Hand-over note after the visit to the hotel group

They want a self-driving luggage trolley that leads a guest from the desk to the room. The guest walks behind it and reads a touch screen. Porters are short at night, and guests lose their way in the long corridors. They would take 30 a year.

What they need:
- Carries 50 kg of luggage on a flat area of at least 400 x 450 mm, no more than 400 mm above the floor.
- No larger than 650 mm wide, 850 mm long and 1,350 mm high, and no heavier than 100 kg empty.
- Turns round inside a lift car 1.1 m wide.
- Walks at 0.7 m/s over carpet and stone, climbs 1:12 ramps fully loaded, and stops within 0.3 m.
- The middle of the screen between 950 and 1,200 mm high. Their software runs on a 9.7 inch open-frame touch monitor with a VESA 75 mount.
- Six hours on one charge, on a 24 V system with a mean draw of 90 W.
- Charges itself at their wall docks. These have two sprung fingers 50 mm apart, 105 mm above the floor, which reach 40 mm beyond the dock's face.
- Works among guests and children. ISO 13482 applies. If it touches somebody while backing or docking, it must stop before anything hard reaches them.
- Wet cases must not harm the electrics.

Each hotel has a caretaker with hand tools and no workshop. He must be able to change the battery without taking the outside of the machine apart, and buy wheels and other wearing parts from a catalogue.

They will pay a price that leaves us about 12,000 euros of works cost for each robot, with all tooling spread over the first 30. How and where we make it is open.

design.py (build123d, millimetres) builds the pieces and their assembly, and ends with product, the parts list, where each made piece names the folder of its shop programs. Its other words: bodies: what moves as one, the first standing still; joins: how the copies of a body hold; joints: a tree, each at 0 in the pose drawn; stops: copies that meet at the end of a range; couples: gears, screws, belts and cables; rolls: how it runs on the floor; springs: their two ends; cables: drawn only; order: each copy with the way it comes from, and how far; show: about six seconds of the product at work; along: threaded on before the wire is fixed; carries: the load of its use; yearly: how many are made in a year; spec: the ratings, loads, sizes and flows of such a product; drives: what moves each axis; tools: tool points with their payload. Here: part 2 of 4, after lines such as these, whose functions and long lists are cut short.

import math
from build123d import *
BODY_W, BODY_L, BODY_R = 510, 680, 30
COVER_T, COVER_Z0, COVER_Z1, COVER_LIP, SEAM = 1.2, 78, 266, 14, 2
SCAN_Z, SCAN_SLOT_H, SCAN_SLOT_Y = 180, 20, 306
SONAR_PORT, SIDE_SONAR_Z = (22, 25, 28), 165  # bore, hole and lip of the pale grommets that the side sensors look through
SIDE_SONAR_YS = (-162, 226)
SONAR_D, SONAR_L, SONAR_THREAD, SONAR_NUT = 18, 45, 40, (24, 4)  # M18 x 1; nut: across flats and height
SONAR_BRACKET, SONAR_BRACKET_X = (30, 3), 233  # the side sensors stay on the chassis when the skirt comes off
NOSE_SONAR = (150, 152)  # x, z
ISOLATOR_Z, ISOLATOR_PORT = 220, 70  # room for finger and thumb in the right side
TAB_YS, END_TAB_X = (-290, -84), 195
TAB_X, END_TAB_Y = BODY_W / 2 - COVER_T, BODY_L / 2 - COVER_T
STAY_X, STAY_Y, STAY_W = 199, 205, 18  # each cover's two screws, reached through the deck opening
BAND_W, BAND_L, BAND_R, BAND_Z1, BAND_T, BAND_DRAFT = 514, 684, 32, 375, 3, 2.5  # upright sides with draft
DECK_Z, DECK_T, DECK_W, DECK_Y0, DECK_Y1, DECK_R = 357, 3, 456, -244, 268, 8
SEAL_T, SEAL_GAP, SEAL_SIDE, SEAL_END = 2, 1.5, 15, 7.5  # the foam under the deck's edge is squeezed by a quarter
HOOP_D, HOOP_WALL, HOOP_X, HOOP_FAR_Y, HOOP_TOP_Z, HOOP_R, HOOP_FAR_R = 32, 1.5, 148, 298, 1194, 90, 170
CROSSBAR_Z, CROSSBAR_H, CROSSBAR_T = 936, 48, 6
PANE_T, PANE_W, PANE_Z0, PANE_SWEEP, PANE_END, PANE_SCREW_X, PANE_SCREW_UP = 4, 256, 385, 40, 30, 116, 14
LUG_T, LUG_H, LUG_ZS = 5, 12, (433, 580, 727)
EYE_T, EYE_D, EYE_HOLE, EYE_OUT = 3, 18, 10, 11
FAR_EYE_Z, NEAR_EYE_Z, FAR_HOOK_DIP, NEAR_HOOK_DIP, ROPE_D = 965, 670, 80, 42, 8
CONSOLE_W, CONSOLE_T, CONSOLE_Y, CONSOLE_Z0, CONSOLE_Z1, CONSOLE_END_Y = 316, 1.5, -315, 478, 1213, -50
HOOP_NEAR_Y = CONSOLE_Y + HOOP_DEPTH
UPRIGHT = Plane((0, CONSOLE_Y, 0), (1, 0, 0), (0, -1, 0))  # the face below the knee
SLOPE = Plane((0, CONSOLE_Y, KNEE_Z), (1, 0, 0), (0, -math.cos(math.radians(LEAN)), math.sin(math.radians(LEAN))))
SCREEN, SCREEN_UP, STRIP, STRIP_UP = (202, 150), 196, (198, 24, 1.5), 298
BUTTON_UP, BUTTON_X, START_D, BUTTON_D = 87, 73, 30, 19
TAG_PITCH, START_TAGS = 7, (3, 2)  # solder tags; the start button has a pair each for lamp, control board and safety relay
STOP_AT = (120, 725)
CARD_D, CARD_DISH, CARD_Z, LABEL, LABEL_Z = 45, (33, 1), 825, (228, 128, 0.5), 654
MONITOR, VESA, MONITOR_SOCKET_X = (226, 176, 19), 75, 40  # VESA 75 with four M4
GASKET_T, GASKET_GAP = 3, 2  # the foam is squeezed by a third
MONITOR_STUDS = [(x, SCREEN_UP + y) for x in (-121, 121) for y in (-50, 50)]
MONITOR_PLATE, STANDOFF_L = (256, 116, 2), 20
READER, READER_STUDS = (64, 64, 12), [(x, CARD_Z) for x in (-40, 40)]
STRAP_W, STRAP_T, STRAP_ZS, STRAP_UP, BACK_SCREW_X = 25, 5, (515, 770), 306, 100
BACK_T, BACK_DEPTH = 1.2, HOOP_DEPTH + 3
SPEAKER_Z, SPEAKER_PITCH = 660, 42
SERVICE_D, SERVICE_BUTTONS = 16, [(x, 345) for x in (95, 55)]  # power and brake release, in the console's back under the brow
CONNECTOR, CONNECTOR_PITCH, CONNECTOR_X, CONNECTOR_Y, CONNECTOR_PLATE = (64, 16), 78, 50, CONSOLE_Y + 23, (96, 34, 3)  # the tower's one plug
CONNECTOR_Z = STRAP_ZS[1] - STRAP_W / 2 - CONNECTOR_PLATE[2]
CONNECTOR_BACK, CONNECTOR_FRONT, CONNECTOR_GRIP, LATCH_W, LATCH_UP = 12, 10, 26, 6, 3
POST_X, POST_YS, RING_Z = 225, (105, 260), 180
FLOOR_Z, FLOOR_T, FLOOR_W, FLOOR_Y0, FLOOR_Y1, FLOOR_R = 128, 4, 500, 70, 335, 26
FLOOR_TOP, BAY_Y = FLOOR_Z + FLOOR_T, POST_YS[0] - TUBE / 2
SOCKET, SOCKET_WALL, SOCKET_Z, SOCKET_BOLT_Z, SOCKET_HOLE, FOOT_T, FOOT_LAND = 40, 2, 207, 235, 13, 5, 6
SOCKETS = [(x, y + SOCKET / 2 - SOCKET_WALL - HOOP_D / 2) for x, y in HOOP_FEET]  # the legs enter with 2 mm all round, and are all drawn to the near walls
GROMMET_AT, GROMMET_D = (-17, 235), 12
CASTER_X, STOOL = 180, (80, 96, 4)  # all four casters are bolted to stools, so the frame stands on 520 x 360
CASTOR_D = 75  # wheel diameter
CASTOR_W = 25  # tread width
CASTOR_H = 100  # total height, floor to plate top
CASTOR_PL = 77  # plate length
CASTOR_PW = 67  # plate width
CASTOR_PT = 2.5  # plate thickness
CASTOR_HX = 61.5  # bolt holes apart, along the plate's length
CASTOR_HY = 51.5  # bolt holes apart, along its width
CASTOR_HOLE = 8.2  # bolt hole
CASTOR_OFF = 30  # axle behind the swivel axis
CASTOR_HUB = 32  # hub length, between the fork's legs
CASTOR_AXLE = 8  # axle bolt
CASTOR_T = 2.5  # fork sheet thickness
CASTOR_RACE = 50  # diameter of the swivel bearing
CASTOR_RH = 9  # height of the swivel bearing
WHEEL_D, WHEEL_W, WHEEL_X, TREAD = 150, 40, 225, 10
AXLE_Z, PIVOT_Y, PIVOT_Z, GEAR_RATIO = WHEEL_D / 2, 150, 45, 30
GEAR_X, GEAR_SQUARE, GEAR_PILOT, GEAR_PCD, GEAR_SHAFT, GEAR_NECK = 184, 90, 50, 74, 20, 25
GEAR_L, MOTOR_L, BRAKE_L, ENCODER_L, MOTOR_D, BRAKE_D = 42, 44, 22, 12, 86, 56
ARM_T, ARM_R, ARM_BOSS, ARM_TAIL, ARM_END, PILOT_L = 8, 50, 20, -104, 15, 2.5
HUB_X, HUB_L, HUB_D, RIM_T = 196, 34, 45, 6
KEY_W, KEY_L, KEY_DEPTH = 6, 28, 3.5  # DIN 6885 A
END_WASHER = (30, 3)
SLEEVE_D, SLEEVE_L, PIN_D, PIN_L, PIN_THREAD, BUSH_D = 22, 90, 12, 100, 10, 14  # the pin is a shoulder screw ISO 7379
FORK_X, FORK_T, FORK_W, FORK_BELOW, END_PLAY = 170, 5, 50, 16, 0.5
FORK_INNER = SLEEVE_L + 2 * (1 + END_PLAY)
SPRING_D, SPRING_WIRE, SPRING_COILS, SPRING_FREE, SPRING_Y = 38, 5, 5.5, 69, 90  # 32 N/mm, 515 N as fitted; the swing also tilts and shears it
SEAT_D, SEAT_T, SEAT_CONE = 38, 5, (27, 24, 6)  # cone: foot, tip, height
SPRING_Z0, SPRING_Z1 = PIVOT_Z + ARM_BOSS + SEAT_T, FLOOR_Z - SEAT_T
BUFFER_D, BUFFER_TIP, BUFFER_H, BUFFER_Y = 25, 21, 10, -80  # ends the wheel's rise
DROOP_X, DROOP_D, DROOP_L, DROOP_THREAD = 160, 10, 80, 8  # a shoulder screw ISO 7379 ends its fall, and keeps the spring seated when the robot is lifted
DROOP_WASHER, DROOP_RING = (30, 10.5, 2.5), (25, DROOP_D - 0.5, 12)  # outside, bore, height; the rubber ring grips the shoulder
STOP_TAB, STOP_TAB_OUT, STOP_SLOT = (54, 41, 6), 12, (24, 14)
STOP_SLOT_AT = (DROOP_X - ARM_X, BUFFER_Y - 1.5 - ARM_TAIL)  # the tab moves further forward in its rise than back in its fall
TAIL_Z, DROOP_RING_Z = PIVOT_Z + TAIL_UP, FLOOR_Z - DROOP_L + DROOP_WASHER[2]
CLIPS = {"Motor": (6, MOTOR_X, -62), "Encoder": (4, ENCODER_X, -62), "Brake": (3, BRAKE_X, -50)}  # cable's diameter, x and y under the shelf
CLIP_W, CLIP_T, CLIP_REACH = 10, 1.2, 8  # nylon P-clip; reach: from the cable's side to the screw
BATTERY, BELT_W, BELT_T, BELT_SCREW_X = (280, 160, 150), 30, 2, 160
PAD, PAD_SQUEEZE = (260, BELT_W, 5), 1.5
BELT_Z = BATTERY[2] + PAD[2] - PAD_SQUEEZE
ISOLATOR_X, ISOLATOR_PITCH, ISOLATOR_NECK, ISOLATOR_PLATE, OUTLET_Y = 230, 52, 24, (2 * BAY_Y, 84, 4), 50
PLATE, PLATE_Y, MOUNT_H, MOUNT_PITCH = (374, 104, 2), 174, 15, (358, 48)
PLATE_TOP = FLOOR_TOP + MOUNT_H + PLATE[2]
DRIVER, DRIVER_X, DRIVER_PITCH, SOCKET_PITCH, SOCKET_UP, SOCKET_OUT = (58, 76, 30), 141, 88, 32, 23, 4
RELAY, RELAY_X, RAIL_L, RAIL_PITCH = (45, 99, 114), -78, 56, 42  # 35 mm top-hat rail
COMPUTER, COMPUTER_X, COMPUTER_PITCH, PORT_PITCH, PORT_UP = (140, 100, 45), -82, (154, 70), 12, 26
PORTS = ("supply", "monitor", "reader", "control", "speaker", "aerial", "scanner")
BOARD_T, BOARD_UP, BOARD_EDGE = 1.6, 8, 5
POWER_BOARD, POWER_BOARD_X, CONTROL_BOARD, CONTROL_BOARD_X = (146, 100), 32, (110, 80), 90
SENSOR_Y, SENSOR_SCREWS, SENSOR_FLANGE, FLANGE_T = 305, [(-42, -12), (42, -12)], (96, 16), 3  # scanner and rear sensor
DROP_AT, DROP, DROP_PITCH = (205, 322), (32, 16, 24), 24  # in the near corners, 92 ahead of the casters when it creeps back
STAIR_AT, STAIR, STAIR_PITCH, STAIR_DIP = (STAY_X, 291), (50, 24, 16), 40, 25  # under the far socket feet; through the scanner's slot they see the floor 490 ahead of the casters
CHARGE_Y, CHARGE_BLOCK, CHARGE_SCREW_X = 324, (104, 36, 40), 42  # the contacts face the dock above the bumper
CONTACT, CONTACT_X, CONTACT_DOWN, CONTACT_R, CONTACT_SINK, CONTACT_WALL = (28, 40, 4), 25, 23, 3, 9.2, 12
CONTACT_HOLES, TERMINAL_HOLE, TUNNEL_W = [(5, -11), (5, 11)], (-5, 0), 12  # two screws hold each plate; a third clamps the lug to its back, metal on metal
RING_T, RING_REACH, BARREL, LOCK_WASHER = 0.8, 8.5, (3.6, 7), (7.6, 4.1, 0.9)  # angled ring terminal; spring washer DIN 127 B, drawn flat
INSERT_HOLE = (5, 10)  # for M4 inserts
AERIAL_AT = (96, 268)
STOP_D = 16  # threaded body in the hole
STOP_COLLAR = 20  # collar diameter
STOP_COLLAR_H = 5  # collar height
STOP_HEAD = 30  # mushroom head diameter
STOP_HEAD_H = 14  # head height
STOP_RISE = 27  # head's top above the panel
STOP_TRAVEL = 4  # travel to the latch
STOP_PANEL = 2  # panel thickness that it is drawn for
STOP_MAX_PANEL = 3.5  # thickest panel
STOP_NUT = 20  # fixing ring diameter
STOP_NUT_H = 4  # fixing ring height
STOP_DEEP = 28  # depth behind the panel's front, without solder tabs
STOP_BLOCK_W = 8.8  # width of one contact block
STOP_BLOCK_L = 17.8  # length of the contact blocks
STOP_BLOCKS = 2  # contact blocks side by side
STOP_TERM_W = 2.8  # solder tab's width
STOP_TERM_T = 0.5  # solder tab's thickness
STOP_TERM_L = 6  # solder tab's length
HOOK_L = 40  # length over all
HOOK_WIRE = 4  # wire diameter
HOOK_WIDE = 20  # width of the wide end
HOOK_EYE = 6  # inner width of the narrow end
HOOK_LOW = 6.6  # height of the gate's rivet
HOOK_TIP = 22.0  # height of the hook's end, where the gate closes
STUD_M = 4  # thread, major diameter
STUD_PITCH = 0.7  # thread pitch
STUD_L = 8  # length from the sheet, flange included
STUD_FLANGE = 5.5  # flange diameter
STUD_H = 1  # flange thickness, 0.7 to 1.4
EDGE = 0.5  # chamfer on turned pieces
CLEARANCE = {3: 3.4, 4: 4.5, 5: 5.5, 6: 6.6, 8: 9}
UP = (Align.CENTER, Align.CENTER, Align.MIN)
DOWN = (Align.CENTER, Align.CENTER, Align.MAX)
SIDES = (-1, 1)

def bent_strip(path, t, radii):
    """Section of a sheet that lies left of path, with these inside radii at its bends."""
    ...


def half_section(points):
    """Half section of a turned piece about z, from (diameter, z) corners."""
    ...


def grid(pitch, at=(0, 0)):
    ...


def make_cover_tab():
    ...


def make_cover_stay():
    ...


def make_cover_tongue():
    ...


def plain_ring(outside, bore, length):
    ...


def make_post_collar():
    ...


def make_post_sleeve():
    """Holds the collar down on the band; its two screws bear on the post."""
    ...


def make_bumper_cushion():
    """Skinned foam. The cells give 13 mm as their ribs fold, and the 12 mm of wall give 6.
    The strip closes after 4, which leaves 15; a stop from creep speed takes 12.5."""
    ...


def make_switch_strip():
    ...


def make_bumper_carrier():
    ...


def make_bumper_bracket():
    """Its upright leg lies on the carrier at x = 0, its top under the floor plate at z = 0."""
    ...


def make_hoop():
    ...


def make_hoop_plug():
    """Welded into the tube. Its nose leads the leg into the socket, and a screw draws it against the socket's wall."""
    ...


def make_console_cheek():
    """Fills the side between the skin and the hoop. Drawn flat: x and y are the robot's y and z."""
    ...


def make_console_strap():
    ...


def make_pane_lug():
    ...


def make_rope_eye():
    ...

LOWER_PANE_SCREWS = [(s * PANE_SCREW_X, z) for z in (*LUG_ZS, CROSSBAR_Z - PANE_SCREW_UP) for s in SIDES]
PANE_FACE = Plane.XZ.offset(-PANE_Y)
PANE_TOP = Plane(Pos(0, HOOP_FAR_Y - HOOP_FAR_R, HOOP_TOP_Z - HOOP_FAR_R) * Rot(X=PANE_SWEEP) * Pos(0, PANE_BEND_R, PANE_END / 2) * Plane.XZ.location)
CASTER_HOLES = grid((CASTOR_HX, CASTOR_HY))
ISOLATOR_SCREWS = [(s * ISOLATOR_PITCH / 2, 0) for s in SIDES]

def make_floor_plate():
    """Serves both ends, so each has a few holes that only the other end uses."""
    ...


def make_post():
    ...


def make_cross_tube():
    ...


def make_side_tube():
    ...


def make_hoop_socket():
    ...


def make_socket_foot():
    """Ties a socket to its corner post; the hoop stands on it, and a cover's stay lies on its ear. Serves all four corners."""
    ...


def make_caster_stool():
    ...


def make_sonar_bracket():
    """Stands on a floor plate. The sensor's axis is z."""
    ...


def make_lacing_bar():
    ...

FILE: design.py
def make_pivot_fork():
    """The pin's axis is x. Its shoulder is clamped to the leg at -x and floats in the other, so the fork's width isn't critical."""
    x, top = FORK_INNER / 2 + FORK_T, FLOOR_Z - PIVOT_Z
    with BuildPart() as fork:
        extrude(Plane.XZ * bent_strip([(x, -FORK_BELOW), (x, top), (-x, top), (-x, -FORK_BELOW)], FORK_T, [1.5 * FORK_T] * 2), FORK_W / 2, both=True)
        fillet(fork.edges().filter_by(Axis.X).group_by(Axis.Z)[0], FORK_BELOW)
        for s, d in ((1, PIN_D), (-1, PIN_THREAD)):
            with BuildSketch(Plane.YZ):
                Circle(d / 2)
            extrude(amount=s * x, mode=Mode.SUBTRACT)
        with Locations((MOUNT_PITCH[0] / 2 - FORK_X, PLATE_Y - MOUNT_PITCH[1] / 2 - PIVOT_Y, top)):  # room for a tray mount's stud
            Hole(4, FORK_T)
    return fork.part


# ---------------------------------------------------------------- drive module

GEAR_BOLTS = list(PolarLocations(GEAR_PCD / 2, 4, 45))


def make_arm_plate():
    """Drawn flat about the axle: x and y are the robot's y and z."""
    low, high, pivot = PIVOT_Z - ARM_BOSS, PIVOT_Z + ARM_BOSS, (PIVOT_Y, PIVOT_Z - AXLE_Z)
    outline = [(ARM_TAIL, TAIL_Z), (ARM_TAIL, TAIL_Z - ARM_END), (0, low), (PIVOT_Y, low), (PIVOT_Y, high), (0, high), (0, TAIL_Z)]
    with BuildPart() as plate:
        with BuildSketch() as plan:
            with Locations((0, -AXLE_Z)):
                Polygon(*outline, align=None)
            Circle(ARM_R)
            with Locations(pivot):
                Circle(ARM_BOSS)
            fillet([v for v in plan.vertices() if 1 < abs(v.X) < ARM_R], 20)
            Circle(GEAR_PILOT / 2, mode=Mode.SUBTRACT)  # centres the gearhead
            with Locations(GEAR_BOLTS):
                Circle(CLEARANCE[6] / 2, mode=Mode.SUBTRACT)
            with Locations(pivot):
                Circle(SLEEVE_D / 2 + 0.1, mode=Mode.SUBTRACT)
        extrude(amount=ARM_T)
    return plate.part


def make_spring_seat():
    """The coil stands on the flange at z = 0; the cone leads it on and centres it."""
    foot, tip, high = SEAT_CONE
    with BuildPart() as seat:
        revolve(half_section([(0, -SEAT_T), (SEAT_D, -SEAT_T), (SEAT_D, 0), (foot, 0), (tip, high), (0, high)]), Axis.Z)
    return seat.part


def make_arm_spring():
    return plain_ring(SPRING_D, SPRING_D - 2 * SPRING_WIRE, SPRING_Z1 - SPRING_Z0)


def make_stop_tab():
    """Lies on the arm's tail, under the buffer and over the droop ring; the droop screw passes its slot. It is turned over for the left arm."""
    with BuildPart() as tab:
        with BuildSketch():
            with Locations((STOP_TAB_OUT, 0)):
                RectangleRounded(*STOP_TAB[:2], 4, align=(Align.MAX, Align.MIN))
            with Locations(STOP_SLOT_AT):
                SlotOverall(*STOP_SLOT, rotation=90, mode=Mode.SUBTRACT)
        extrude(amount=STOP_TAB[2] / 2, both=True)
    return tab.part


def make_arm_sleeve():
    """Its ends and bore are finished after it is welded into the arm; both bushes sit clear of the seam."""
    with BuildPart() as sleeve:
        add(plain_ring(SLEEVE_D, BUSH_D, SLEEVE_L))
        chamfer(sleeve.edges().filter_by(GeomType.CIRCLE), EDGE)
    return sleeve.part


def make_end_washer():
    return plain_ring(END_WASHER[0], CLEARANCE[6], END_WASHER[1])


# ---------------------------------------------------------------- trays, brackets and boards

DRIVER_SCREWS = [(i * DRIVER_X, j * DRIVER_PITCH / 2) for i in SIDES for j in SIDES]
RAIL_SCREWS = [(RELAY_X + s * RAIL_PITCH / 2, 0) for s in SIDES]
COMPUTER_SCREWS = grid(COMPUTER_PITCH, (COMPUTER_X, 0))


def board_holes(size, x=0):
    return grid((size[0] - 2 * BOARD_EDGE, size[1] - 2 * BOARD_EDGE), (x, 0))


def tray(nuts, standoffs):
    with BuildPart() as plate:
        with BuildSketch():
            RectangleRounded(*PLATE[:2], 5)
            for places, d in ((grid(MOUNT_PITCH), CLEARANCE[5]), (nuts, 5.4), (standoffs, 4.2)):
                with Locations(places):
                    Circle(d / 2, mode=Mode.SUBTRACT)
        extrude(amount=-PLATE[2])
    return plate.part


def make_power_tray():
    return tray(DRIVER_SCREWS + RAIL_SCREWS, board_holes(POWER_BOARD, POWER_BOARD_X))


def make_computer_tray():
    return tray(COMPUTER_SCREWS, board_holes(CONTROL_BOARD, CONTROL_BOARD_X))


def bare_board(size):
    with BuildPart() as board:
        with BuildSketch():
            Rectangle(*size)
            with Locations(board_holes(size)):
                Circle(1.6, mode=Mode.SUBTRACT)
        extrude(amount=BOARD_T)
    return board.part


def make_power_board():
    return bare_board(POWER_BOARD)


def make_control_board():
    return bare_board(CONTROL_BOARD)


def hat_section(width, height, foot, t):
    """Outside width and height; the feet end at x = foot each side."""
    x = width / 2
    return bent_strip([(foot, t), (x, t), (x, height), (-x, height), (-x, t), (-foot, t)], t, [t] * 4)


def make_battery_strap():
    with BuildPart() as strap:
        extrude(Plane.XZ * hat_section(BATTERY[0] + 4 * BELT_T + 1, BELT_Z + BELT_T, BELT_SCREW_X + 10, BELT_T), BELT_W / 2, both=True)
        with GridLocations(2 * BELT_SCREW_X, 0, 2, 1):
            Hole(CLEARANCE[5] / 2)
    return strap.part


def make_battery_pad():
    with BuildPart() as pad:
        Box(*PAD, align=DOWN)
    return pad.part


CONTACT_FACE = Plane((0, CHARGE_BLOCK[1] / 2, -CONTACT_DOWN), (0, 0, 1), (0, 1, 0))  # its y is the robot's x
CONTACT_SCREWS = [(up, s * CONTACT_X + across) for s in SIDES for up, across in CONTACT_HOLES]
TERMINAL_SCREWS = [(TERMINAL_HOLE[0], s * CONTACT_X) for s in SIDES]


def make_charging_block():
    """It only carries the plates: no current passes a joint that bears on it."""
    with BuildPart() as block:
        Box(*CHARGE_BLOCK, align=DOWN)
        with BuildSketch(Plane.XZ.offset(CONTACT_WALL - CHARGE_BLOCK[1] / 2)):  # a bay for each pole's lead, open behind and below
            with Locations([(s * CONTACT_X, -CHARGE_BLOCK[2]) for s in SIDES]):
                RectangleRounded(2 * CONTACT_X - 6, 2 * (CHARGE_BLOCK[2] - 13), 4)
        extrude(amount=CHARGE_BLOCK[1], mode=Mode.SUBTRACT)
        with BuildSketch(CONTACT_FACE):  # tunnels for lug and nut, open below
            with Locations([(up - CONTACT[0] / 2, across) for up, across in TERMINAL_SCREWS]):
                SlotCenterToCenter(CONTACT[0], TUNNEL_W)
        extrude(amount=-CONTACT_WALL, mode=Mode.SUBTRACT)
        with Locations([CONTACT_FACE * Pos(p) for p in CONTACT_SCREWS] + [Pos(s * CHARGE_SCREW_X, 0) for s in SIDES]):
            Hole(INSERT_HOLE[0] / 2, INSERT_HOLE[1])
    return block.part


def make_charging_contact():
    with BuildPart() as contact:
        with BuildSketch():
            RectangleRounded(*CONTACT[:2], CONTACT_R)
        extrude(amount=-CONTACT[2])
        with Locations(*CONTACT_HOLES, TERMINAL_HOLE):
            CounterSinkHole(CLEARANCE[4] / 2, CONTACT_SINK / 2, counter_sink_angle=90)
    return contact.part


# ---------------------------------------------------------------- bought units

def make_gearhead():
    with BuildPart() as case:
        with BuildSketch():
            RectangleRounded(GEAR_SQUARE, GEAR_SQUARE, 10)
        extrude(amount=-GEAR_L)
        Cylinder(GEAR_PILOT / 2 - 0.015, PILOT_L, align=UP)
        with Locations(GEAR_BOLTS):
            Hole(3, 13)  # M6
        Hole(GEAR_NECK / 2 + 0.05)
        with Locations((0, 0, -GEAR_L + 14)):  # room of the planet stages, whose wheels aren't drawn
            Cylinder(33, 20, mode=Mode.SUBTRACT)
    return case.part


SHAFT_SHOULDER = HUB_X - GEAR_X
SHAFT_END = SHAFT_SHOULDER + HUB_L - 1  # short of the hub's face, so that the washer clamps the hub


def make_gearhead_shaft():
    carrier = [(0, 16 - GEAR_L), (8.6, 16 - GEAR_L), (8.6, 6 - GEAR_L), (65, 6 - GEAR_L), (65, 23.9 - GEAR_L), (GEAR_NECK, 23.9 - GEAR_L)]
    with BuildPart() as shaft:
        revolve(half_section([*carrier, (GEAR_NECK, SHAFT_SHOULDER), (GEAR_SHAFT, SHAFT_SHOULDER), (GEAR_SHAFT, SHAFT_END - 1), (GEAR_SHAFT - 2, SHAFT_END), (0, SHAFT_END)]), Axis.Z)
        with BuildSketch(Plane.YZ.offset(GEAR_SHAFT / 2 - KEY_DEPTH)):
            with Locations((0, (SHAFT_SHOULDER + SHAFT_END) / 2)):
                SlotOverall(KEY_L, KEY_W, rotation=90)
        extrude(amount=KEY_W)
        with Locations((0, 0, SHAFT_END)):
            Hole(3, 16)  # M6
    return shaft.part


def make_wheel_hub():
    x0, x1, rim, end = WHEEL_X - WHEEL_W / 2, WHEEL_X + WHEEL_W / 2, WHEEL_D - 2 * TREAD, HUB_X + HUB_L
    dish, web0, web1 = rim - 2 * RIM_T, WHEEL_X - RIM_T, WHEEL_X + RIM_T / 2
    with BuildPart() as hub:
        revolve(half_section([(GEAR_SHAFT, HUB_X + EDGE), (GEAR_SHAFT + 2 * EDGE, HUB_X), (HUB_D, HUB_X), (HUB_D, web0), (dish, web0), (dish, x0), (rim, x0),
                              (rim, x1), (dish, x1), (dish, web1), (HUB_D, web1), (HUB_D, end), (GEAR_SHAFT, end)]), Axis.Z)
        Box(GEAR_SHAFT / 2 + 2.8, KEY_W, 2 * end, align=(Align.MIN, Align.CENTER, Align.CENTER), mode=Mode.SUBTRACT)  # keyway
    return hub.part


def make_tyre():
    with BuildPart() as tyre:
        with BuildSketch(Plane.XZ) as section:
            with Locations((WHEEL_D / 2, WHEEL_X)):
                Rectangle(TREAD, WHEEL_W, align=(Align.MAX, Align.CENTER))
            fillet(section.vertices().group_by(Axis.X)[-1], 5)
        revolve(axis=Axis.Z)
    return tyre.part


def make_shoulder_screw(d, length, m):
    """ISO 7379; the shoulder's end lies on z = 0."""
    head, high, key, reach, neck, relief = {10: (16, 7, 5, 13, 6.25, 2.8), 12: (18, 8, 6, 16, 7.9, 3)}[d]
    with BuildPart() as screw:
        revolve(half_section([(0, -reach), (m - 2, -reach), (m, 1 - reach), (m, -relief), (neck, -relief), (neck, 0), (d, 0), (d, length),
                              (head, length), (head, length + high - 1), (head - 2, length + high), (0, length + high)]), Axis.Z)
        with BuildSketch(Plane.XY.offset(length + high)):
            RegularPolygon(key / 2, 6, major_radius=False)
        extrude(amount=1 - key, mode=Mode.SUBTRACT)
    return screw.part


def make_buffer():
    with BuildPart() as buffer:
        revolve(half_section([(0, -BUFFER_H), (BUFFER_TIP, -BUFFER_H), (BUFFER_D, -2), (BUFFER_D, 0), (6, 0), (6, 10), (0, 10)]), Axis.Z)
    return buffer.part


def make_motor_stator():
    with BuildPart() as motor:
        Cylinder(MOTOR_D / 2, MOTOR_L, align=DOWN)
        chamfer(motor.edges().group_by(Axis.Z)[0], 4)
        Hole(4.05)
        with Locations((0, 0, -MOTOR_L / 2)):
            Cylinder(20.5, MOTOR_L - 16, mode=Mode.SUBTRACT)
        with Locations([Location((0, s * MOTOR_D / 2, -MOTOR_L / 2), (90, 0, 0)) for s in SIDES]):  # cable gland, and a blind plug in the other outlet
            Cylinder(6, 10)
    return motor.part


def make_motor_rotor():
    with BuildPart() as rotor:
        with Locations((0, 0, 15.5)):  # the sun pinion's end
            Cylinder(4, MOTOR_L + BRAKE_L + ENCODER_L + 11.5, align=DOWN)
        with Locations((0, 0, -MOTOR_L / 2)):
            Cylinder(20, MOTOR_L - 16.2)
    return rotor.part


def make_motor_brake():
    with BuildPart() as brake:
        Cylinder(BRAKE_D / 2, BRAKE_L, align=DOWN)
        chamfer(brake.edges().group_by(Axis.Z)[0], 1.5)
        Hole(4.2)
    return brake.part


def make_motor_encoder():
    with BuildPart() as encoder:
        Cylinder(22, ENCODER_L, align=DOWN)
        fillet(encoder.edges().group_by(Axis.Z)[0], 2)
        Hole(4.2, ENCODER_L - 3)
    return encoder.part


def make_pivot_bush():
    with BuildPart() as bush:
        revolve(half_section([(PIN_D + 0.05, -11), (BUSH_D - 0.6, -11), (BUSH_D, -10.2), (BUSH_D, 0), (20, 0), (20, 1), (PIN_D + 0.05, 1)]), Axis.Z)
    return bush.part


def make_battery():
    with BuildPart() as pack:
        Box(*BATTERY, align=UP)
        fillet(pack.edges().filter_by(Axis.Z), 6)
        with Locations((BATTERY[0] / 2, OUTLET_Y, BATTERY[2] - 30)):  # keyed outlet
            Box(8, 36, 16)
    return pack.part


def flanged_box(size, flange, holes, d, t=2):
    """A case on a foot plate with screw holes."""
    with BuildPart() as unit:
        Box(*size, align=UP)
        fillet(unit.edges().filter_by(Axis.Z), 2)
        with BuildSketch():
            RectangleRounded(*flange, 3)
            with Locations(holes):
                Circle(d / 2, mode=Mode.SUBTRACT)
        extrude(amount=t)
    return unit.part


def make_isolator():
    """Its flange lies behind the plate at z = 0; its neck stands through it."""
    with BuildPart() as isolator:
        Box(40, 36, 36, align=DOWN)
        fillet(isolator.edges().filter_by(Axis.Z), 2)
        with BuildSketch():
            RectangleRounded(ISOLATOR_PITCH + 12, 36, 6)
            with Locations(ISOLATOR_SCREWS):
                Circle(2, mode=Mode.SUBTRACT)  # M4 inserts
        extrude(amount=-7)
        Cylinder(ISOLATOR_NECK / 2, 5, align=UP)
        with Locations((0, 0, 5)):
            Hole(5.1, 20)
        with Locations((0, 0, -15)):  # room of the contact cam
            Cylinder(8.1, 4.1, align=UP, mode=Mode.SUBTRACT)
    return isolator.part


def make_isolator_knob():
    with BuildPart() as knob:
        revolve(half_section([(0, -14.9), (16, -14.9), (16, -11), (10, -11), (10, 5.1), (ISOLATOR_NECK - 1, 5.1), (ISOLATOR_NECK - 1, 7), (0, 7)]), Axis.Z)
        with BuildSketch(Plane.XY.offset(7)):
            SlotOverall(ISOLATOR_NECK - 2, 6, rotation=90)
        extrude(amount=15)
    return knob.part


def make_motor_driver():
    with BuildPart() as driver:
        add(flanged_box(DRIVER, (DRIVER[0], DRIVER_PITCH + 10), [(0, s * DRIVER_PITCH / 2) for s in SIDES], CLEARANCE[4]))
        with GridLocations(SOCKET_PITCH, 0, 2, 1):
            with Locations((0, DRIVER[1] / 2, SOCKET_UP)):  # sockets of motor and encoder
                Box(16, 2 * SOCKET_OUT, 9)
            with Locations((0, -DRIVER[1] / 4, DRIVER[2])):  # of supply and bus
                Box(16, 9, SOCKET_OUT, align=UP)
        with Locations((0, DRIVER[1] / 4, DRIVER[2])):  # of logic supply, safe torque off and encoder output
            Box(24, 9, SOCKET_OUT, align=UP)
    return driver.part


def make_din_rail():
    with BuildPart() as rail:
        extrude(Plane.YZ * bent_strip([(-17.5, 6.5), (-13.5, 6.5), (-13.5, 0), (13.5, 0), (13.5, 6.5), (17.5, 6.5)], 1, [0.5] * 4), RAIL_L / 2, both=True)
        with GridLocations(RAIL_PITCH, 0, 2, 1):
            Hole(CLEARANCE[5] / 2)
    return rail.part


def make_safety_relay():
    with BuildPart() as relay:
        with Locations((0, 0, 4.5)):
            Box(*RELAY, align=UP)
        with Locations((0, 0, 6.5)):  # the clip's jaws round the rail
            Box(RELAY[0], 35, 1, align=UP, mode=Mode.SUBTRACT)
            Box(RELAY[0], 33.6, 3, align=DOWN, mode=Mode.SUBTRACT)
        with Locations([(0, s * RELAY[1] / 2, RELAY[2] + 4.5) for s in SIDES]):  # terminal steps
            Box(RELAY[0], 36, 44, mode=Mode.SUBTRACT)
    return relay.part


def make_computer():
    with BuildPart() as computer:
        add(flanged_box(COMPUTER, (COMPUTER_PITCH[0] + 12, COMPUTER[1]), grid(COMPUTER_PITCH), CLEARANCE[4]))
        with Locations((0, 0, COMPUTER[2])):  # fins
            with GridLocations(9, 0, 14, 1):
                Box(5, COMPUTER[1], 16, mode=Mode.SUBTRACT)
        with Locations((COMPUTER[0] / 2, 0, PORT_UP)):  # sockets
            with GridLocations(0, PORT_PITCH, 1, len(PORTS)):
                Box(2, 9, 12, mode=Mode.SUBTRACT)
    return computer.part


def sensor_flange():
    with BuildSketch() as flange:
        with Locations((0, SENSOR_SCREWS[0][1])):
            RectangleRounded(*SENSOR_FLANGE, 3)
        with Locations(SENSOR_SCREWS):
            Circle(CLEARANCE[4] / 2, mode=Mode.SUBTRACT)
    return flange.sketch


def make_scanner():
    beam = SCAN_Z - FLOOR_TOP
    with BuildPart() as scanner:
        Box(50, 50, beam - 6, align=UP)
        fillet(scanner.edges().filter_by(Axis.Z), 4)
        revolve(half_section([(0, beam - 6), (48, beam - 6), (42, beam + 16), (46, beam + 16), (46, beam + 22), (0, beam + 22)]), Axis.Z)
        extrude(sensor_flange(), FLANGE_T)
    return scanner.part


def make_rear_sensor():
    """Range finder behind the slot and its infrared eye behind the hole, which keep the guest in sight; it looks along +y."""
    reach = END_TAB_Y - SENSOR_Y - 2
    with BuildPart() as sensor:
        with Locations((0, reach - 26)):
            Box(68, 52, 58, align=UP)
        fillet(sensor.edges().filter_by(Axis.Z), 2)
        extrude(sensor_flange(), FLANGE_T)
    return sensor.part


def make_stair_sensor():
    """Hangs from z = 0; its window looks ahead and down."""
    width, depth, high = STAIR
    with BuildPart() as sensor:
        with BuildSketch(Plane.YZ):
            Polygon((-depth / 2, 0), (-depth / 2, -high), (depth / 2 - high * math.tan(math.radians(STAIR_DIP)), -high), (depth / 2, 0), align=None)
        extrude(amount=width / 2, both=True)
        with GridLocations(STAIR_PITCH, 0, 2, 1):
            Hole(2, 7)  # M4
    return sensor.part


def make_drop_sensor():
    with BuildPart() as sensor:
        Box(*DROP, align=UP)
        fillet(sensor.edges().filter_by(Axis.Z), 2)
        with GridLocations(DROP_PITCH, 0, 2, 1):
            Hole(1.5, 6)  # M3
    return sensor.part


def make_sonar():
    """Its face lies on z = 0. The barrel holds the burst driver and the echo amplifier; the lead leaves its back."""
    with BuildPart() as sonar:
        revolve(half_section([(0, -SONAR_L), (7, -SONAR_L), (9, -SONAR_THREAD), (SONAR_D, -SONAR_THREAD), (SONAR_D, -EDGE), (SONAR_D - 2 * EDGE, 0), (15, 0), (15, -0.5), (0, -0.5)]), Axis.Z)
    return sonar.part


def make_aerial():
    with BuildPart() as aerial:
        revolve(half_section([(0, -12), (6, -12), (6, 0), (13, 0), (13, 22), (9, 26), (7, 108), (0, 108)]), Axis.Z)
    return aerial.part


def make_monitor():
    with BuildPart() as monitor:
        Box(*MONITOR, align=DOWN)
        fillet(monitor.edges().filter_by(Axis.Z), 3)
        with Locations([(x, y, -MONITOR[2]) for x, y in grid((VESA, VESA))]):
            Hole(2, 8)  # M4
        with Locations([(s * MONITOR_SOCKET_X, -MONITOR[1] / 2, -MONITOR[2] / 2) for s in SIDES]):
            Box(18, 2, 9, mode=Mode.SUBTRACT)
    return monitor.part


def keyed_shell():
    with BuildSketch() as shell:
        Trapezoid(CONNECTOR[0] - 6, CONNECTOR[1] - 5, 80)
        fillet(shell.vertices(), 2)
    return shell.sketch


def make_harness_socket():
    """Its flange lies under the plate at z = 0."""
    with BuildPart() as socket:
        with BuildSketch(Plane.XY.offset(-CONNECTOR_FRONT)):
            RectangleRounded(*CONNECTOR, 2)
        extrude(amount=CONNECTOR_FRONT + CONNECTOR_BACK)
        with BuildSketch():
            RectangleRounded(CONNECTOR_PITCH + 10, CONNECTOR[1], 3)
            with GridLocations(CONNECTOR_PITCH, 0, 2, 1):
                Circle(CLEARANCE[3] / 2, mode=Mode.SUBTRACT)
        extrude(amount=-FLANGE_T)
        extrude(Pos(Z=-CONNECTOR_FRONT) * keyed_shell(), CONNECTOR_FRONT, mode=Mode.SUBTRACT)
        with Locations([(s * CONNECTOR[0] / 2, 0, LATCH_UP - CONNECTOR_FRONT) for s in SIDES]):  # catches of the plug's latches
            Box(1.6, LATCH_W + 1, 3.5, align=UP, mode=Mode.SUBTRACT)
    return socket.part


def make_harness_plug():
    latch = [(0, -16), (2, -16), (2, LATCH_UP + 3), (0.4, LATCH_UP + 3), (-0.6, LATCH_UP), (0.4, LATCH_UP), (0.4, -12), (0, -12)]
    with BuildPart() as plug:
        with BuildSketch():
            RectangleRounded(*CONNECTOR, 2)
        extrude(amount=-CONNECTOR_GRIP)
        extrude(keyed_shell(), CONNECTOR_FRONT - 1)
        with BuildSketch(Plane.XZ):
            with Locations((CONNECTOR[0] / 2, 0)):
                Polygon(*latch, align=None)
            mirror(about=Plane.YZ)
        extrude(amount=LATCH_W / 2, both=True)
    return plug.part


def make_card_reader():
    with BuildPart() as reader:
        add(flanged_box(READER, (2 * READER_STUDS[1][0] + 14, 20), [(x, 0) for x, _ in READER_STUDS], 6, 3))
        Cylinder(CARD_D / 2, CONSOLE_T + 0.5, align=DOWN)  # the pad that shows: a ring round a sunk middle
        with Locations((0, 0, -CONSOLE_T - 0.5)):
            Cylinder(CARD_DISH[0] / 2, CARD_DISH[1], align=UP, mode=Mode.SUBTRACT)
    return reader.part


def make_speaker():
    with BuildPart() as speaker:
        with BuildSketch():
            RectangleRounded(SPEAKER_PITCH + 10, SPEAKER_PITCH + 10, 5)
            with GridLocations(SPEAKER_PITCH, SPEAKER_PITCH, 2, 2):
                Circle(CLEARANCE[3] / 2, mode=Mode.SUBTRACT)
        extrude(amount=2)
        revolve(half_section([(0, 2), (48, 2), (28, 12), (32, 12), (32, 22), (0, 22)]), Axis.Z)
        Cone(22, 8, 8, align=UP, mode=Mode.SUBTRACT)
    return speaker.part


def make_button_body(d, bezel, tags=(2, 1)):
    with BuildPart() as body:
        revolve(half_section([(0, -24), (d, -24), (d, 0), (bezel, 0), (bezel, 2), (bezel - 2, 3.5), (bezel - 4, 3.5), (bezel - 4, 0.8), (d - 5, 0.8), (d - 5, -12), (0, -12)]), Axis.Z)
        with Locations((0, 0, -24)):  # terminals
            with GridLocations(TAG_PITCH, TAG_PITCH, *tags):
                Box(0.5, 2.8, 5, align=DOWN)
    return body.part


def make_button_cap(d, bezel, rise):
    with BuildPart() as cap:
        revolve(half_section([(0, -7), (d - 5.2, -7), (d - 5.2, 2.8), (bezel - 4.2, 2.8), (bezel - 4.2, rise), (0, rise)]), Axis.Z)
        fillet(cap.edges().group_by(Axis.Z)[-1], 1.2)
    return cap.part


def make_service_button():
    """Its collar stands above the cap, so that only a fingertip presses it."""
    d = SERVICE_D
    with BuildPart() as body:
        revolve(half_section([(0, -24), (d, -24), (d, 0), (d + 3, 0), (d + 3, 5), (d + 2, 6), (d - 1, 6), (d - 1, 0.8), (d - 5, 0.8), (d - 5, -12), (0, -12)]), Axis.Z)
        with Locations([(s * TAG_PITCH / 2, 0, -24) for s in SIDES]):  # terminals
            Box(0.5, 2.8, 5, align=DOWN)
    return body.part


def make_stop_body():
    with BuildPart() as body:
        Cylinder(STOP_COLLAR / 2, STOP_COLLAR_H, align=UP)
        fillet(body.edges().group_by(Axis.Z)[-1], 1.2)
        Cylinder(STOP_D / 2, STOP_MAX_PANEL + STOP_NUT_H + 2, align=DOWN)
        with Locations((0, 0, STOP_COLLAR_H)):
            Cylinder(0.41 * STOP_D + 0.15, 2 * STOP_TRAVEL + 2, mode=Mode.SUBTRACT)  # the head's stem slides here
    return body.part


def make_stop_head():
    with BuildPart() as head:
        with Locations((0, 0, STOP_RISE - STOP_HEAD_H / 2)):
            Cylinder(STOP_HEAD / 2, STOP_HEAD_H)
        fillet(head.edges().group_by(Axis.Z)[-1], 0.5 * STOP_HEAD_H)
        fillet(head.edges().group_by(Axis.Z)[0], 1.5)
        with Locations((0, 0, STOP_COLLAR_H - 0.8)):
            Cylinder(0.41 * STOP_D, STOP_RISE - STOP_COLLAR_H - 2, align=UP)
        with BuildSketch(Plane.XY.offset(STOP_RISE)):  # arrows that show the way to turn
            for a in (0, 120, 240):
                SlotArc(CenterArc((0, 0), 0.19 * STOP_HEAD, a, 60), 0.035 * STOP_HEAD)
                with Locations(Location((0.19 * STOP_HEAD * math.cos(math.radians(a)), 0.19 * STOP_HEAD * math.sin(math.radians(a)), 0), (0, 0, a + 30))):
                    RegularPolygon(0.07 * STOP_HEAD, 3)
        extrude(amount=-0.7, mode=Mode.SUBTRACT)
    return head.part


def make_stop_nut():
    with BuildPart() as nut:
        with Locations((0, 0, -STOP_PANEL - STOP_NUT_H / 2)):
            Cylinder(STOP_NUT / 2, STOP_NUT_H)
            with PolarLocations(STOP_NUT / 2, 12):
                Cylinder(0.05 * STOP_NUT, STOP_NUT_H, mode=Mode.SUBTRACT)
            Cylinder(STOP_D / 2, STOP_NUT_H, mode=Mode.SUBTRACT)
    return nut.part


def make_stop_contacts():
    top = -STOP_MAX_PANEL - STOP_NUT_H - 2
    with BuildPart() as contacts:
        with Locations((0, 0, top - 3)):
            Box(STOP_COLLAR, STOP_COLLAR, 6)  # coupling on the body's end
        fillet(contacts.edges().filter_by(Axis.Z), 2)
        with Locations((0, 0, (top - 6 - STOP_DEEP) / 2)):
            with GridLocations(STOP_BLOCK_W, 0, STOP_BLOCKS, 1):
                Box(STOP_BLOCK_W - 0.3, STOP_BLOCK_L, STOP_DEEP + top - 6)
        with Locations((0, 0, -STOP_DEEP - STOP_TERM_L / 2)):
            with GridLocations(STOP_BLOCK_W, STOP_BLOCK_L - 1.6 * STOP_TERM_W, STOP_BLOCKS, 2):
                Box(STOP_TERM_W, STOP_TERM_T, STOP_TERM_L)
    return contacts.part


def make_rubber_mount():
    with BuildPart() as mount:
        revolve(half_section([(0, -10), (4, -10), (4, 0), (15, 0), (15, 1.5), (13.5, MOUNT_H / 2), (15, MOUNT_H - 1.5), (15, MOUNT_H), (4, MOUNT_H), (4, MOUNT_H - 5), (0, MOUNT_H - 5)]), Axis.Z)
    return mount.part


def make_grommet(bore, hole, lip, panel, barb=0):
    """barb: a push-in grommet has a cone this wide in place of its upper lip."""
    upper = [(barb, panel), (hole - 1, panel + 2)] if barb else [(lip, panel), (lip, panel + 2)]
    with BuildPart() as grommet:
        revolve(half_section([(bore, -2), (lip, -2), (lip, 0), (hole, 0), (hole, panel), *upper, (bore, panel + 2)]), Axis.Z)
    return grommet.part


def make_p_clip(d):
    """Drawn closed. The cable runs along y, the screw stands at +x."""
    screw_x = d / 2 + CLIP_REACH
    with BuildPart() as clip:
        with BuildSketch():
            Rectangle(screw_x, CLIP_W, align=(Align.MIN, Align.CENTER))
            with Locations((screw_x, 0)):
                Circle(CLIP_W / 2)
                Circle(2.2, mode=Mode.SUBTRACT)
        extrude(amount=2 * CLIP_T)
        with Locations(Plane.XZ * Pos(0, d / 2 + CLIP_T)):
            Cylinder(d / 2 + CLIP_T, CLIP_W)
            Hole(d / 2)
    return clip.part


def make_ring_terminal():
    with BuildPart() as terminal:
        with BuildSketch():
            Circle(4)
            Rectangle(BARREL[0] + 0.4, RING_REACH + BARREL[0] / 2 + 0.2, align=(Align.CENTER, Align.MIN))
            Circle(2.15, mode=Mode.SUBTRACT)
        extrude(amount=RING_T)
        with Locations((0, RING_REACH, RING_T)):  # crimp barrel, square to the ring
            Cylinder(BARREL[0] / 2, BARREL[1], align=UP)
    return terminal.part

def make_castor_plate():
    with BuildPart() as plate:
        with Locations((0, 0, -CASTOR_PT / 2)):
            Box(CASTOR_PL, CASTOR_PW, CASTOR_PT)
        fillet(plate.edges().filter_by(Axis.Z), 2.5 * CASTOR_PT)
        with GridLocations(CASTOR_HX, CASTOR_HY, 2, 2):
            Hole(CASTOR_HOLE / 2)
        with Locations((0, 0, -CASTOR_PT)):  # upper ball race
            Cone(0.36 * CASTOR_RACE, 0.46 * CASTOR_RACE, 0.45 * CASTOR_RH, rotation=(180, 0, 0), align=(Align.CENTER, Align.CENTER, Align.MIN))
        floor = CASTOR_PT + CASTOR_RH + CASTOR_T
        with Locations((0, 0, -floor / 2 - 0.2)):  # king pin, riveted under the fork
            Cylinder(CASTOR_AXLE / 2 + 1, floor + 0.4 - CASTOR_PT)
        with Locations((0, 0, -floor - 0.2)):
            Cone(0.8 * CASTOR_AXLE + 1, 0.6 * CASTOR_AXLE, 0.3 * CASTOR_AXLE, rotation=(180, 0, 0), align=(Align.CENTER, Align.CENTER, Align.MIN))
        Cylinder(0.8 * CASTOR_AXLE, CASTOR_PT, mode=Mode.SUBTRACT)  # the pin's head lies sunk in the plate
    return plate.part


def make_castor_fork():
    top, axle = -CASTOR_PT - CASTOR_RH, CASTOR_D / 2 - CASTOR_H
    with BuildPart() as fork:
        with BuildSketch(Plane.YZ):  # bent sheet: a crown and two legs
            with Locations((0, top - CASTOR_H)):
                RectangleRounded(CASTOR_HUB + 2 * CASTOR_T, 2 * CASTOR_H, 2.5 * CASTOR_T)
                RectangleRounded(CASTOR_HUB, 2 * CASTOR_H - 2 * CASTOR_T, 1.5 * CASTOR_T, mode=Mode.SUBTRACT)
        extrude(amount=2 * CASTOR_D, both=True)
        with BuildSketch(Plane.XZ):  # outline from the side
            with Locations((-CASTOR_OFF, axle)):
                Circle(1.3 * CASTOR_AXLE)
            with Locations((0, top - CASTOR_RH / 2)):
                Rectangle(CASTOR_RACE, CASTOR_RH)
            make_hull()
        extrude(amount=CASTOR_D, both=True, mode=Mode.INTERSECT)
        with Locations((0, 0, top)):  # lower ball race
            Cone(CASTOR_RACE / 2, 0.46 * CASTOR_RACE, 0.5 * CASTOR_RH, align=(Align.CENTER, Align.CENTER, Align.MIN))
        with Locations((0, 0, top)):
            Cylinder(CASTOR_AXLE / 2 + 1.1, 3 * CASTOR_RH, mode=Mode.SUBTRACT)
        with Locations(Location((-CASTOR_OFF, 0, axle), (90, 0, 0))):
            Cylinder(CASTOR_AXLE / 2, CASTOR_HUB + 2 * CASTOR_T + 1.6 * CASTOR_AXLE)
        for side in (-1, 1):  # bolt head and nut
            with BuildSketch(Plane((-CASTOR_OFF, side * (CASTOR_HUB / 2 + CASTOR_T), axle), (1, 0, 0), (0, side, 0))):
                RegularPolygon(0.8 * CASTOR_AXLE, 6, major_radius=False)
            extrude(amount=0.65 * CASTOR_AXLE)
    return fork.part


def make_castor_wheel():
    with BuildPart() as wheel:
        with Locations(Location((-CASTOR_OFF, 0, CASTOR_D / 2 - CASTOR_H), (90, 0, 0))):
            Cylinder(CASTOR_D / 2, CASTOR_W)
        fillet(wheel.edges().filter_by(GeomType.CIRCLE), 0.16 * CASTOR_W)
        for side in (-1, 1):
            with Locations(Location((-CASTOR_OFF, side * CASTOR_W / 2, CASTOR_D / 2 - CASTOR_H), (90, 0, 0))):
                Cylinder(0.38 * CASTOR_D, 0.06 * CASTOR_W, mode=Mode.SUBTRACT)  # the rim lies in from the tread
                Cylinder(0.33 * CASTOR_D, 0.6 * CASTOR_W, mode=Mode.SUBTRACT)
        with Locations(Location((-CASTOR_OFF, 0, CASTOR_D / 2 - CASTOR_H), (90, 0, 0))):
            Cylinder(0.9 * CASTOR_AXLE + 2, CASTOR_HUB - 0.4)
            Cylinder(CASTOR_AXLE / 2 + 0.1, 2 * CASTOR_HUB, mode=Mode.SUBTRACT)
    return wheel.part


def make_hook_hook():
    small, big = (HOOK_EYE + HOOK_WIRE) / 2, (HOOK_WIDE - HOOK_WIRE) / 2  # radii of the two ends, to the wire's middle
    high = HOOK_L - 1.5 * HOOK_WIRE - big
    turn = 180 + 2 * math.degrees(math.atan2(big - small, high - HOOK_EYE / 2))
    with BuildPart() as hook:
        with BuildLine(Plane.XZ):  # from the gate's tip over the wide end, down the back and round to the rivet
            Line((small, HOOK_TIP), (small, high))
            top = CenterArc((small - big, high), big, 0, turn)
            end = CenterArc((0, HOOK_EYE / 2), small, turn, 360 - turn)
            Line(top @ 1, end @ 0)
            Line(end @ 1, (small, HOOK_LOW + HOOK_WIRE / 2))
        with BuildSketch(Plane((small, 0, HOOK_LOW + HOOK_WIRE / 2))):
            Circle(HOOK_WIRE / 2)
        sweep()
        with Locations(*[(small, s * HOOK_WIRE * 0.68, z) for s in (-1, 1) for z in (HOOK_LOW + HOOK_WIRE * 0.25, HOOK_TIP - HOOK_WIRE * 0.1)]):
            Box(2 * HOOK_WIRE, HOOK_WIRE, 2 * HOOK_WIRE, mode=Mode.SUBTRACT)  # both ends are flattened, to go into the gate's forks
        with Locations((small - 0.83 * HOOK_WIRE, 0, HOOK_TIP + 0.45 * HOOK_WIRE)):
            Box(2 * HOOK_WIRE, HOOK_WIRE, 0.44 * HOOK_WIRE, mode=Mode.SUBTRACT)  # the notch that holds the gate's pin under load
        with Locations(Location((small, 0, HOOK_LOW), (90, 0, 0))):
            Cylinder(0.175 * HOOK_WIRE + 0.05, HOOK_WIRE, mode=Mode.SUBTRACT)
    return hook.part


def make_hook_gate():
    with BuildPart() as gate:
        with Locations(((HOOK_EYE + HOOK_WIRE) / 2, 0, HOOK_LOW)):
            with Locations((0, 0, -HOOK_WIRE / 2)):
                Cylinder(HOOK_WIRE / 2, HOOK_TIP - HOOK_LOW + 1.34 * HOOK_WIRE, align=(Align.CENTER, Align.CENTER, Align.MIN))
            Box(2 * HOOK_WIRE, 0.4 * HOOK_WIRE, 1.56 * HOOK_WIRE, mode=Mode.SUBTRACT)  # fork round the rivet
            with Locations((0, 0, HOOK_TIP - HOOK_LOW - 0.15 * HOOK_WIRE)):
                Box(2 * HOOK_WIRE, 0.4 * HOOK_WIRE, 2 * HOOK_WIRE, align=(Align.CENTER, Align.CENTER, Align.MIN), mode=Mode.SUBTRACT)  # fork round the hook's end
            with Locations(Location((0, 0, 0), (90, 0, 0))):
                Cylinder(0.175 * HOOK_WIRE, HOOK_WIRE)  # rivet
            with Locations(Location((0, 0, HOOK_TIP - HOOK_LOW + 0.45 * HOOK_WIRE), (90, 0, 0))):
                Cylinder(0.15 * HOOK_WIRE, HOOK_WIRE * 0.95)  # pin that hooks into the notch
    return gate.part


def make_stud_stud():
    up = (Align.CENTER, Align.CENTER, Align.MIN)
    with BuildPart() as stud:
        Cylinder(STUD_FLANGE / 2, STUD_H, align=up)
        chamfer(stud.edges().group_by(Axis.Z)[-1], 0.25 * STUD_H)
        Cylinder(STUD_M / 2 - 0.33 * STUD_PITCH, 2, align=up)  # plain neck, where the rolled thread runs out
        with Locations((0, 0, 2)):
            Cylinder(STUD_M / 2, STUD_L - 2, align=up)  # the thread, at its major diameter
        chamfer(stud.edges().group_by(Axis.Z)[-1], 0.6 * STUD_PITCH)
    return stud.part


# ---------------------------------------------------------------- fasteners

def make_screw(kind, d, length):
    """ISO 4762 "cap", ISO 7380 "button", ISO 7380-2 "flanged", ISO 10642 "sunk" or ISO 7049 "tapping"; the shank points to -z."""
    across, high, key = {"cap": {6: (10, 6, 5), 8: (13, 8, 6)},
                         "button": {3: (5.7, 1.65, 2), 4: (7.6, 2.2, 2.5), 6: (10.5, 3.3, 4)},
                         "flanged": {3: (6.9, 1.65, 2), 4: (9.4, 2.2, 2.5), 5: (11.8, 2.75, 3)}, "sunk": {4: (8.96, 0, 2.5)}, "tapping": {3.5: (6.6, 2.9, 2.5)}}[kind][d]
    head = {"cap": [(d, 0), (across, 0), (across, 0.9 * high), (0.9 * across, high)],
            "button": [(d, 0), (across, 0), (across, 0.2 * high), (0.8 * across, 0.7 * high), (0.5 * across, high)],
            "flanged": [(d, 0), (across, 0), (across, 0.35 * high), (0.75 * across, 0.35 * high), (0.6 * across, 0.8 * high), (0.4 * across, high)],
            "sunk": [(d, (d - across) / 2), (across, 0)], "tapping": [(d, 0), (across, 0), (across, 0.6 * high), (0.7 * across, high)]}[kind]
    with BuildPart() as screw:
        revolve(half_section([(0, -length), (d - 0.8, -length), (d, 0.4 - length), *head, (0, high)]), Axis.Z)
        with BuildSketch(Plane.XY.offset(high)):
            RegularPolygon(key / 2, 6, major_radius=False)
        extrude(amount=-0.35 * d, mode=Mode.SUBTRACT)
    return screw.part


NUTS = {3: (5.5, 2.4), 4: (7, 3.2), 8: (13, 5.5), 10: (17, 6.5)}  # across flats, height
LOCK_RINGS = {3: 1.6, 4: 1.8, 8: 2.5, 10: 3.5}
WASHER, LARGE_WASHER = (16, 8.4, 1.6), (23, 8.4, 4)  # ISO 7089 and DIN 6340, M8


def make_hexagon(d, flats, high, ring=0, flange=0):
    """A nut or standoff; ring: the nylon insert's collar."""
    with BuildPart() as nut:
        with BuildSketch():
            RegularPolygon(flats / 2, 6, major_radius=False)
        extrude(amount=high)
        if ring:
            Cylinder(0.47 * flats, high + ring, align=UP)
        if flange:
            Cylinder(flange / 2, 0.8, align=UP)
        Hole(d / 2)
    return nut.part


def make_shouldered(bore, body, high, shank, deep):
    """A clinch or weld nut: its body on z = 0, its shank down in the sheet."""
    with BuildPart() as nut:
        revolve(half_section([(bore, -deep), (shank, -deep), (shank, 0), (body, 0), (body, high), (bore, high)]), Axis.Z)
    return nut.part


def make_rivet_nut():
    """M6, drawn before it is set. The deck is screwed down onto its head, which limits the squeeze of the seal."""
    with BuildPart() as nut:
        revolve(half_section([(6, -16.5), (9, -16.5), (9, 0), (13, 0), (13, SEAL_GAP), (7.2, SEAL_GAP), (7.2, -10), (6, -10)]), Axis.Z)
    return nut.part


def make_insert():
    with BuildPart() as insert:
        Cylinder(2.5, 8, align=DOWN)
        Hole(2)
    return insert.part


# ---------------------------------------------------------------- places

FLIP = Rot(X=180)
FAR, NEAR = Rot(), Rot(Z=180)  # the two ends of the chassis
ENDS = (FAR, NEAR)
MODULES = [Plane((0, 0, AXLE_Z), (0, 1, 0), (s, 0, 0)).location for s in SIDES]
PIVOTS = [Pos(s * FORK_X, PIVOT_Y, PIVOT_Z) * Rot(Y=90 * s) for s in SIDES]
CASTERS = [(s * CASTER_X, e * POST_YS[1]) for e in (1, -1) for s in SIDES]
CASTER_SCREWS = [Pos(*at, CASTOR_H) * Pos(p) for at in CASTERS for p in CASTER_HOLES]
POSTS = [(s * POST_X, e * y) for e in (1, -1) for y in POST_YS for s in SIDES]
ALONG_X, ALONG_Y = Rot(Y=90), Rot(X=-90)
POWER_TRAY, COMPUTER_TRAY = Pos(0, -PLATE_Y, PLATE_TOP), Pos(0, PLATE_Y, PLATE_TOP)
STANDOFFS = [POWER_TRAY * Pos(p) for p in board_holes(POWER_BOARD, POWER_BOARD_X)] + [COMPUTER_TRAY * Pos(p) for p in board_holes(CONTROL_BOARD, CONTROL_BOARD_X)]
TRAY_NUTS = [POWER_TRAY * Pos(p) for p in DRIVER_SCREWS + RAIL_SCREWS] + [COMPUTER_TRAY * Pos(p) for p in COMPUTER_SCREWS]
CHARGER = Pos(0, CHARGE_Y, FLOOR_Z)
CONTACTS = CHARGER * CONTACT_FACE.location
TERMINALS = [CONTACTS * Pos(p) * Rot(Z=90) * Rot(Y=180) for p in TERMINAL_SCREWS]
STAIR_SENSORS = [Pos(s * STAIR_AT[0], STAIR_AT[1], SOCKET_Z - FOOT_T) for s in SIDES]
ISOLATOR = Plane.YZ.location * Pos(0, ISOLATOR_Z, ISOLATOR_X)
P_CLIPS = {name: [Pos(s * x, y, RING_Z) * Rot(Z=90 - 90 * s) * FLIP for s in SIDES] for name, (_, x, y) in CLIPS.items()}
TABS = [*[Pos(s * TAB_X, y, FLOOR_TOP) * Rot(Z=90 - 90 * s) for s in SIDES for y in TAB_YS],  # on the skirt
        *[Pos(s * END_TAB_X, END_TAB_Y, FLOOR_TOP) * Rot(Z=90) for s in SIDES]]  # on the nose
STAYS = [Pos(s * STAY_X, e * END_TAB_Y, SOCKET_Z) * Rot(Z=90 * e) for e in SIDES for s in SIDES]
SONAR_PORTS = [Pos(s * TAB_X, y, SIDE_SONAR_Z) * Rot(Y=90 * s) for y in SIDE_SONAR_YS for s in SIDES]
SIDE_SONARS = [p * Pos(Z=FLOOR_W / 2 - TAB_X) for p in SONAR_PORTS]  # flush with the floor plate's edge, so the skirt slides past them
NOSE_SONARS = [Pos(s * NOSE_SONAR[0], BODY_L / 2 + SONAR_NUT[1] + 1, NOSE_SONAR[1]) * ALONG_Y for s in SIDES]
SONARS = SIDE_SONARS + NOSE_SONARS
SONAR_WALLS = [*[(p * Pos(Z=SONAR_BRACKET_X - FLOOR_W / 2), SONAR_BRACKET[1]) for p in SIDE_SONARS],  # inner face and thickness of what the two nuts clamp
               *[(p * Pos(Z=-SONAR_NUT[1] - 1 - COVER_T), COVER_T) for p in NOSE_SONARS]]
COLLARS = [Pos(s * HOOP_X, HOOP_FAR_Y, DECK_Z + BAND_T) for s in SIDES]
UPRIGHT_AT, SLOPE_AT = UPRIGHT.location, SLOPE.location
STRAPS = [UPRIGHT_AT * Pos(0, z, -BACK_DEPTH) for z in STRAP_ZS] + [SLOPE_AT * Pos(0, STRAP_UP, -BACK_DEPTH)]
BACK = UPRIGHT_AT * Pos(Z=-BACK_DEPTH)
LUGS = [face.location * Pos(s * PANE_SCREW_X, up, -LUG_T) * Rot(Z=90 - 90 * s) for face, up in [(PANE_FACE, z) for z in LUG_ZS] + [(PANE_TOP, 0)] for s in SIDES]
PANE_SCREWS = [PANE_FACE.location * Pos(p) for p in LOWER_PANE_SCREWS + [(s * PANE_SCREW_X, CROSSBAR_Z + PANE_SCREW_UP) for s in SIDES]] + [PANE_TOP.location * Pos(s * PANE_SCREW_X, 0) for s in SIDES]
EYE_X, EYE_BAR = HOOP_X + HOOP_D / 2 + EYE_OUT, (EYE_D + EYE_HOLE) / 4
EYES = [(s, y, z, turn) for s in SIDES for y, z, turn in ((HOOP_FAR_Y, FAR_EYE_Z, FAR_HOOK_DIP - 180), (HOOP_NEAR_Y, NEAR_EYE_Z, -NEAR_HOOK_DIP))]
HOOKS = [Pos(s * EYE_X, y, z - EYE_BAR) * Rot(X=turn - 90) * Rot(Z=90) * Pos(Z=-HOOK_EYE / 2) for s, y, z, turn in EYES]
STUDS = [SLOPE_AT * Pos(*p, -CONSOLE_T) * FLIP for p in MONITOR_STUDS] + [UPRIGHT_AT * Pos(*p, -CONSOLE_T) * FLIP for p in READER_STUDS]
MONITOR_BACK = SLOPE_AT * Pos(0, SCREEN_UP, -CONSOLE_T - GASKET_GAP - MONITOR[2]) * FLIP
START, STOP = SLOPE_AT * Pos(0, BUTTON_UP), UPRIGHT_AT * Pos(STOP_AT)
POWER_BUTTON, RELEASE_BUTTON = [SLOPE_AT * Pos(*p, -BACK_DEPTH - BACK_T) * FLIP for p in SERVICE_BUTTONS]
BUTTONS = [SLOPE_AT * Pos(s * BUTTON_X, BUTTON_UP) for s in SIDES]  # pause, return
HARNESS_SOCKET = Pos(CONNECTOR_X, CONNECTOR_Y, CONNECTOR_Z)
SOCKET_BOLTS = [Pos(x, y, SOCKET_BOLT_Z) * Rot(X=90) * Pos(Z=SOCKET / 2) for x, y in SOCKETS]
AERIAL = Pos(-AERIAL_AT[0], AERIAL_AT[1], SOCKET_Z)


def at_both_ends(points, z):
    return [end * Pos(*p, z) for end in ENDS for p in points]


if __name__ == "__main__":
    post, cross_tube, side_tube, socket, foot, fork = make_post(), make_cross_tube(), make_side_tube(), make_hoop_socket(), make_socket_foot(), make_pivot_fork()
    floor_plate, caster_plate, caster_fork, caster_wheel = make_floor_plate(), make_castor_plate(), make_castor_fork(), make_castor_wheel()
    arm_plate, sleeve, stop_tab, bush, pin = make_arm_plate(), make_arm_sleeve(), make_stop_tab(), make_pivot_bush(), make_shoulder_screw(PIN_D, PIN_L, PIN_THREAD)
    spring, seat, droop_screw, droop_washer, droop_ring = make_arm_spring(), make_spring_seat(), make_shoulder_screw(DROOP_D, DROOP_L, DROOP_THREAD), plain_ring(*DROOP_WASHER), plain_ring(*DROOP_RING)
    sonar_bracket, sonar_grommet, cheek = make_sonar_bracket(), make_grommet(*SONAR_PORT, COVER_T), make_console_cheek()
    gearhead, gear_shaft, stator, rotor, brake, encoder = make_gearhead(), make_gearhead_shaft(), make_motor_stator(), make_motor_rotor(), make_motor_brake(), make_motor_encoder()
    hub, tyre, end_washer, buffer, stool = make_wheel_hub(), make_tyre(), make_end_washer(), make_buffer(), make_caster_stool()
    cushion, switch_strip, carrier, bracket = make_bumper_cushion(), make_switch_strip(), make_bumper_carrier(), make_bumper_bracket()
    grommet, mount, driver, stair_sensor = make_grommet(8, GROMMET_D, 16, FLOOR_T, barb=13.5), make_rubber_mount(), make_motor_driver(), make_stair_sensor()
    drop_sensor, contact, sonar, collar, cuff = make_drop_sensor(), make_charging_contact(), make_sonar(), make_post_collar(), make_post_sleeve()
    tab, stay, tongue, plug, lacing_bar, terminal = make_cover_tab(), make_cover_stay(), make_cover_tongue(), make_hoop_plug(), make_lacing_bar(), make_ring_terminal()
    hoop, strap, lug, eye, hook, gate, stud = make_hoop(), make_console_strap(), make_pane_lug(), make_rope_eye(), make_hook_hook(), make_hook_gate(), make_stud_stud()
    button, button_cap, button_nut, sonar_nut = make_button_body(BUTTON_D, 22), make_button_cap(BUTTON_D, 22, 5), make_hexagon(BUTTON_D, 22, 3), make_hexagon(SONAR_D, *SONAR_NUT)
    service_button, service_cap, service_nut = make_service_button(), make_button_cap(SERVICE_D, SERVICE_D + 3, 4.5), make_hexagon(SERVICE_D, 19, 2.5)
    cap = {size: make_screw("cap", *size) for size in ((6, 20), (8, 16), (8, 20))}
    pan = {size: make_screw("button", *size) for size in ((3, 8), (4, 4), (4, 6), (4, 8), (4, 10), (6, 16), (6, 25))}
    flanged = {size: make_screw("flanged", *size) for size in ((3, 6), (4, 6), (4, 8), (4, 10), (5, 10))}
    p_clip, deck_nut, flange_nut = {name: make_p_clip(d) for name, (d, _, _) in CLIPS.items()}, make_rivet_nut(), make_hexagon(4, 7, 4.6, flange=10)
    lock_washer, lock_nut = plain_ring(*LOCK_WASHER), {d: make_hexagon(d, *NUTS[d], LOCK_RINGS[d]) for d in LOCK_RINGS}
    weld_nut, clinch_nut, sunk_screw, tapping_screw = make_shouldered(8, 15, 6.5, 10.4, 0.9), make_shouldered(4, 7.9, 2, 5.4, 0.9), make_screw("sunk", 4, 12), make_screw("tapping", 3.5, 6.5)
    standoff, pillar, insert = plain_ring(4.2, 3, BOARD_UP + PLATE[2]), make_hexagon(4, 7, STANDOFF_L), make_insert()
    washer, large_washer = plain_ring(*WASHER), plain_ring(*LARGE_WASHER)
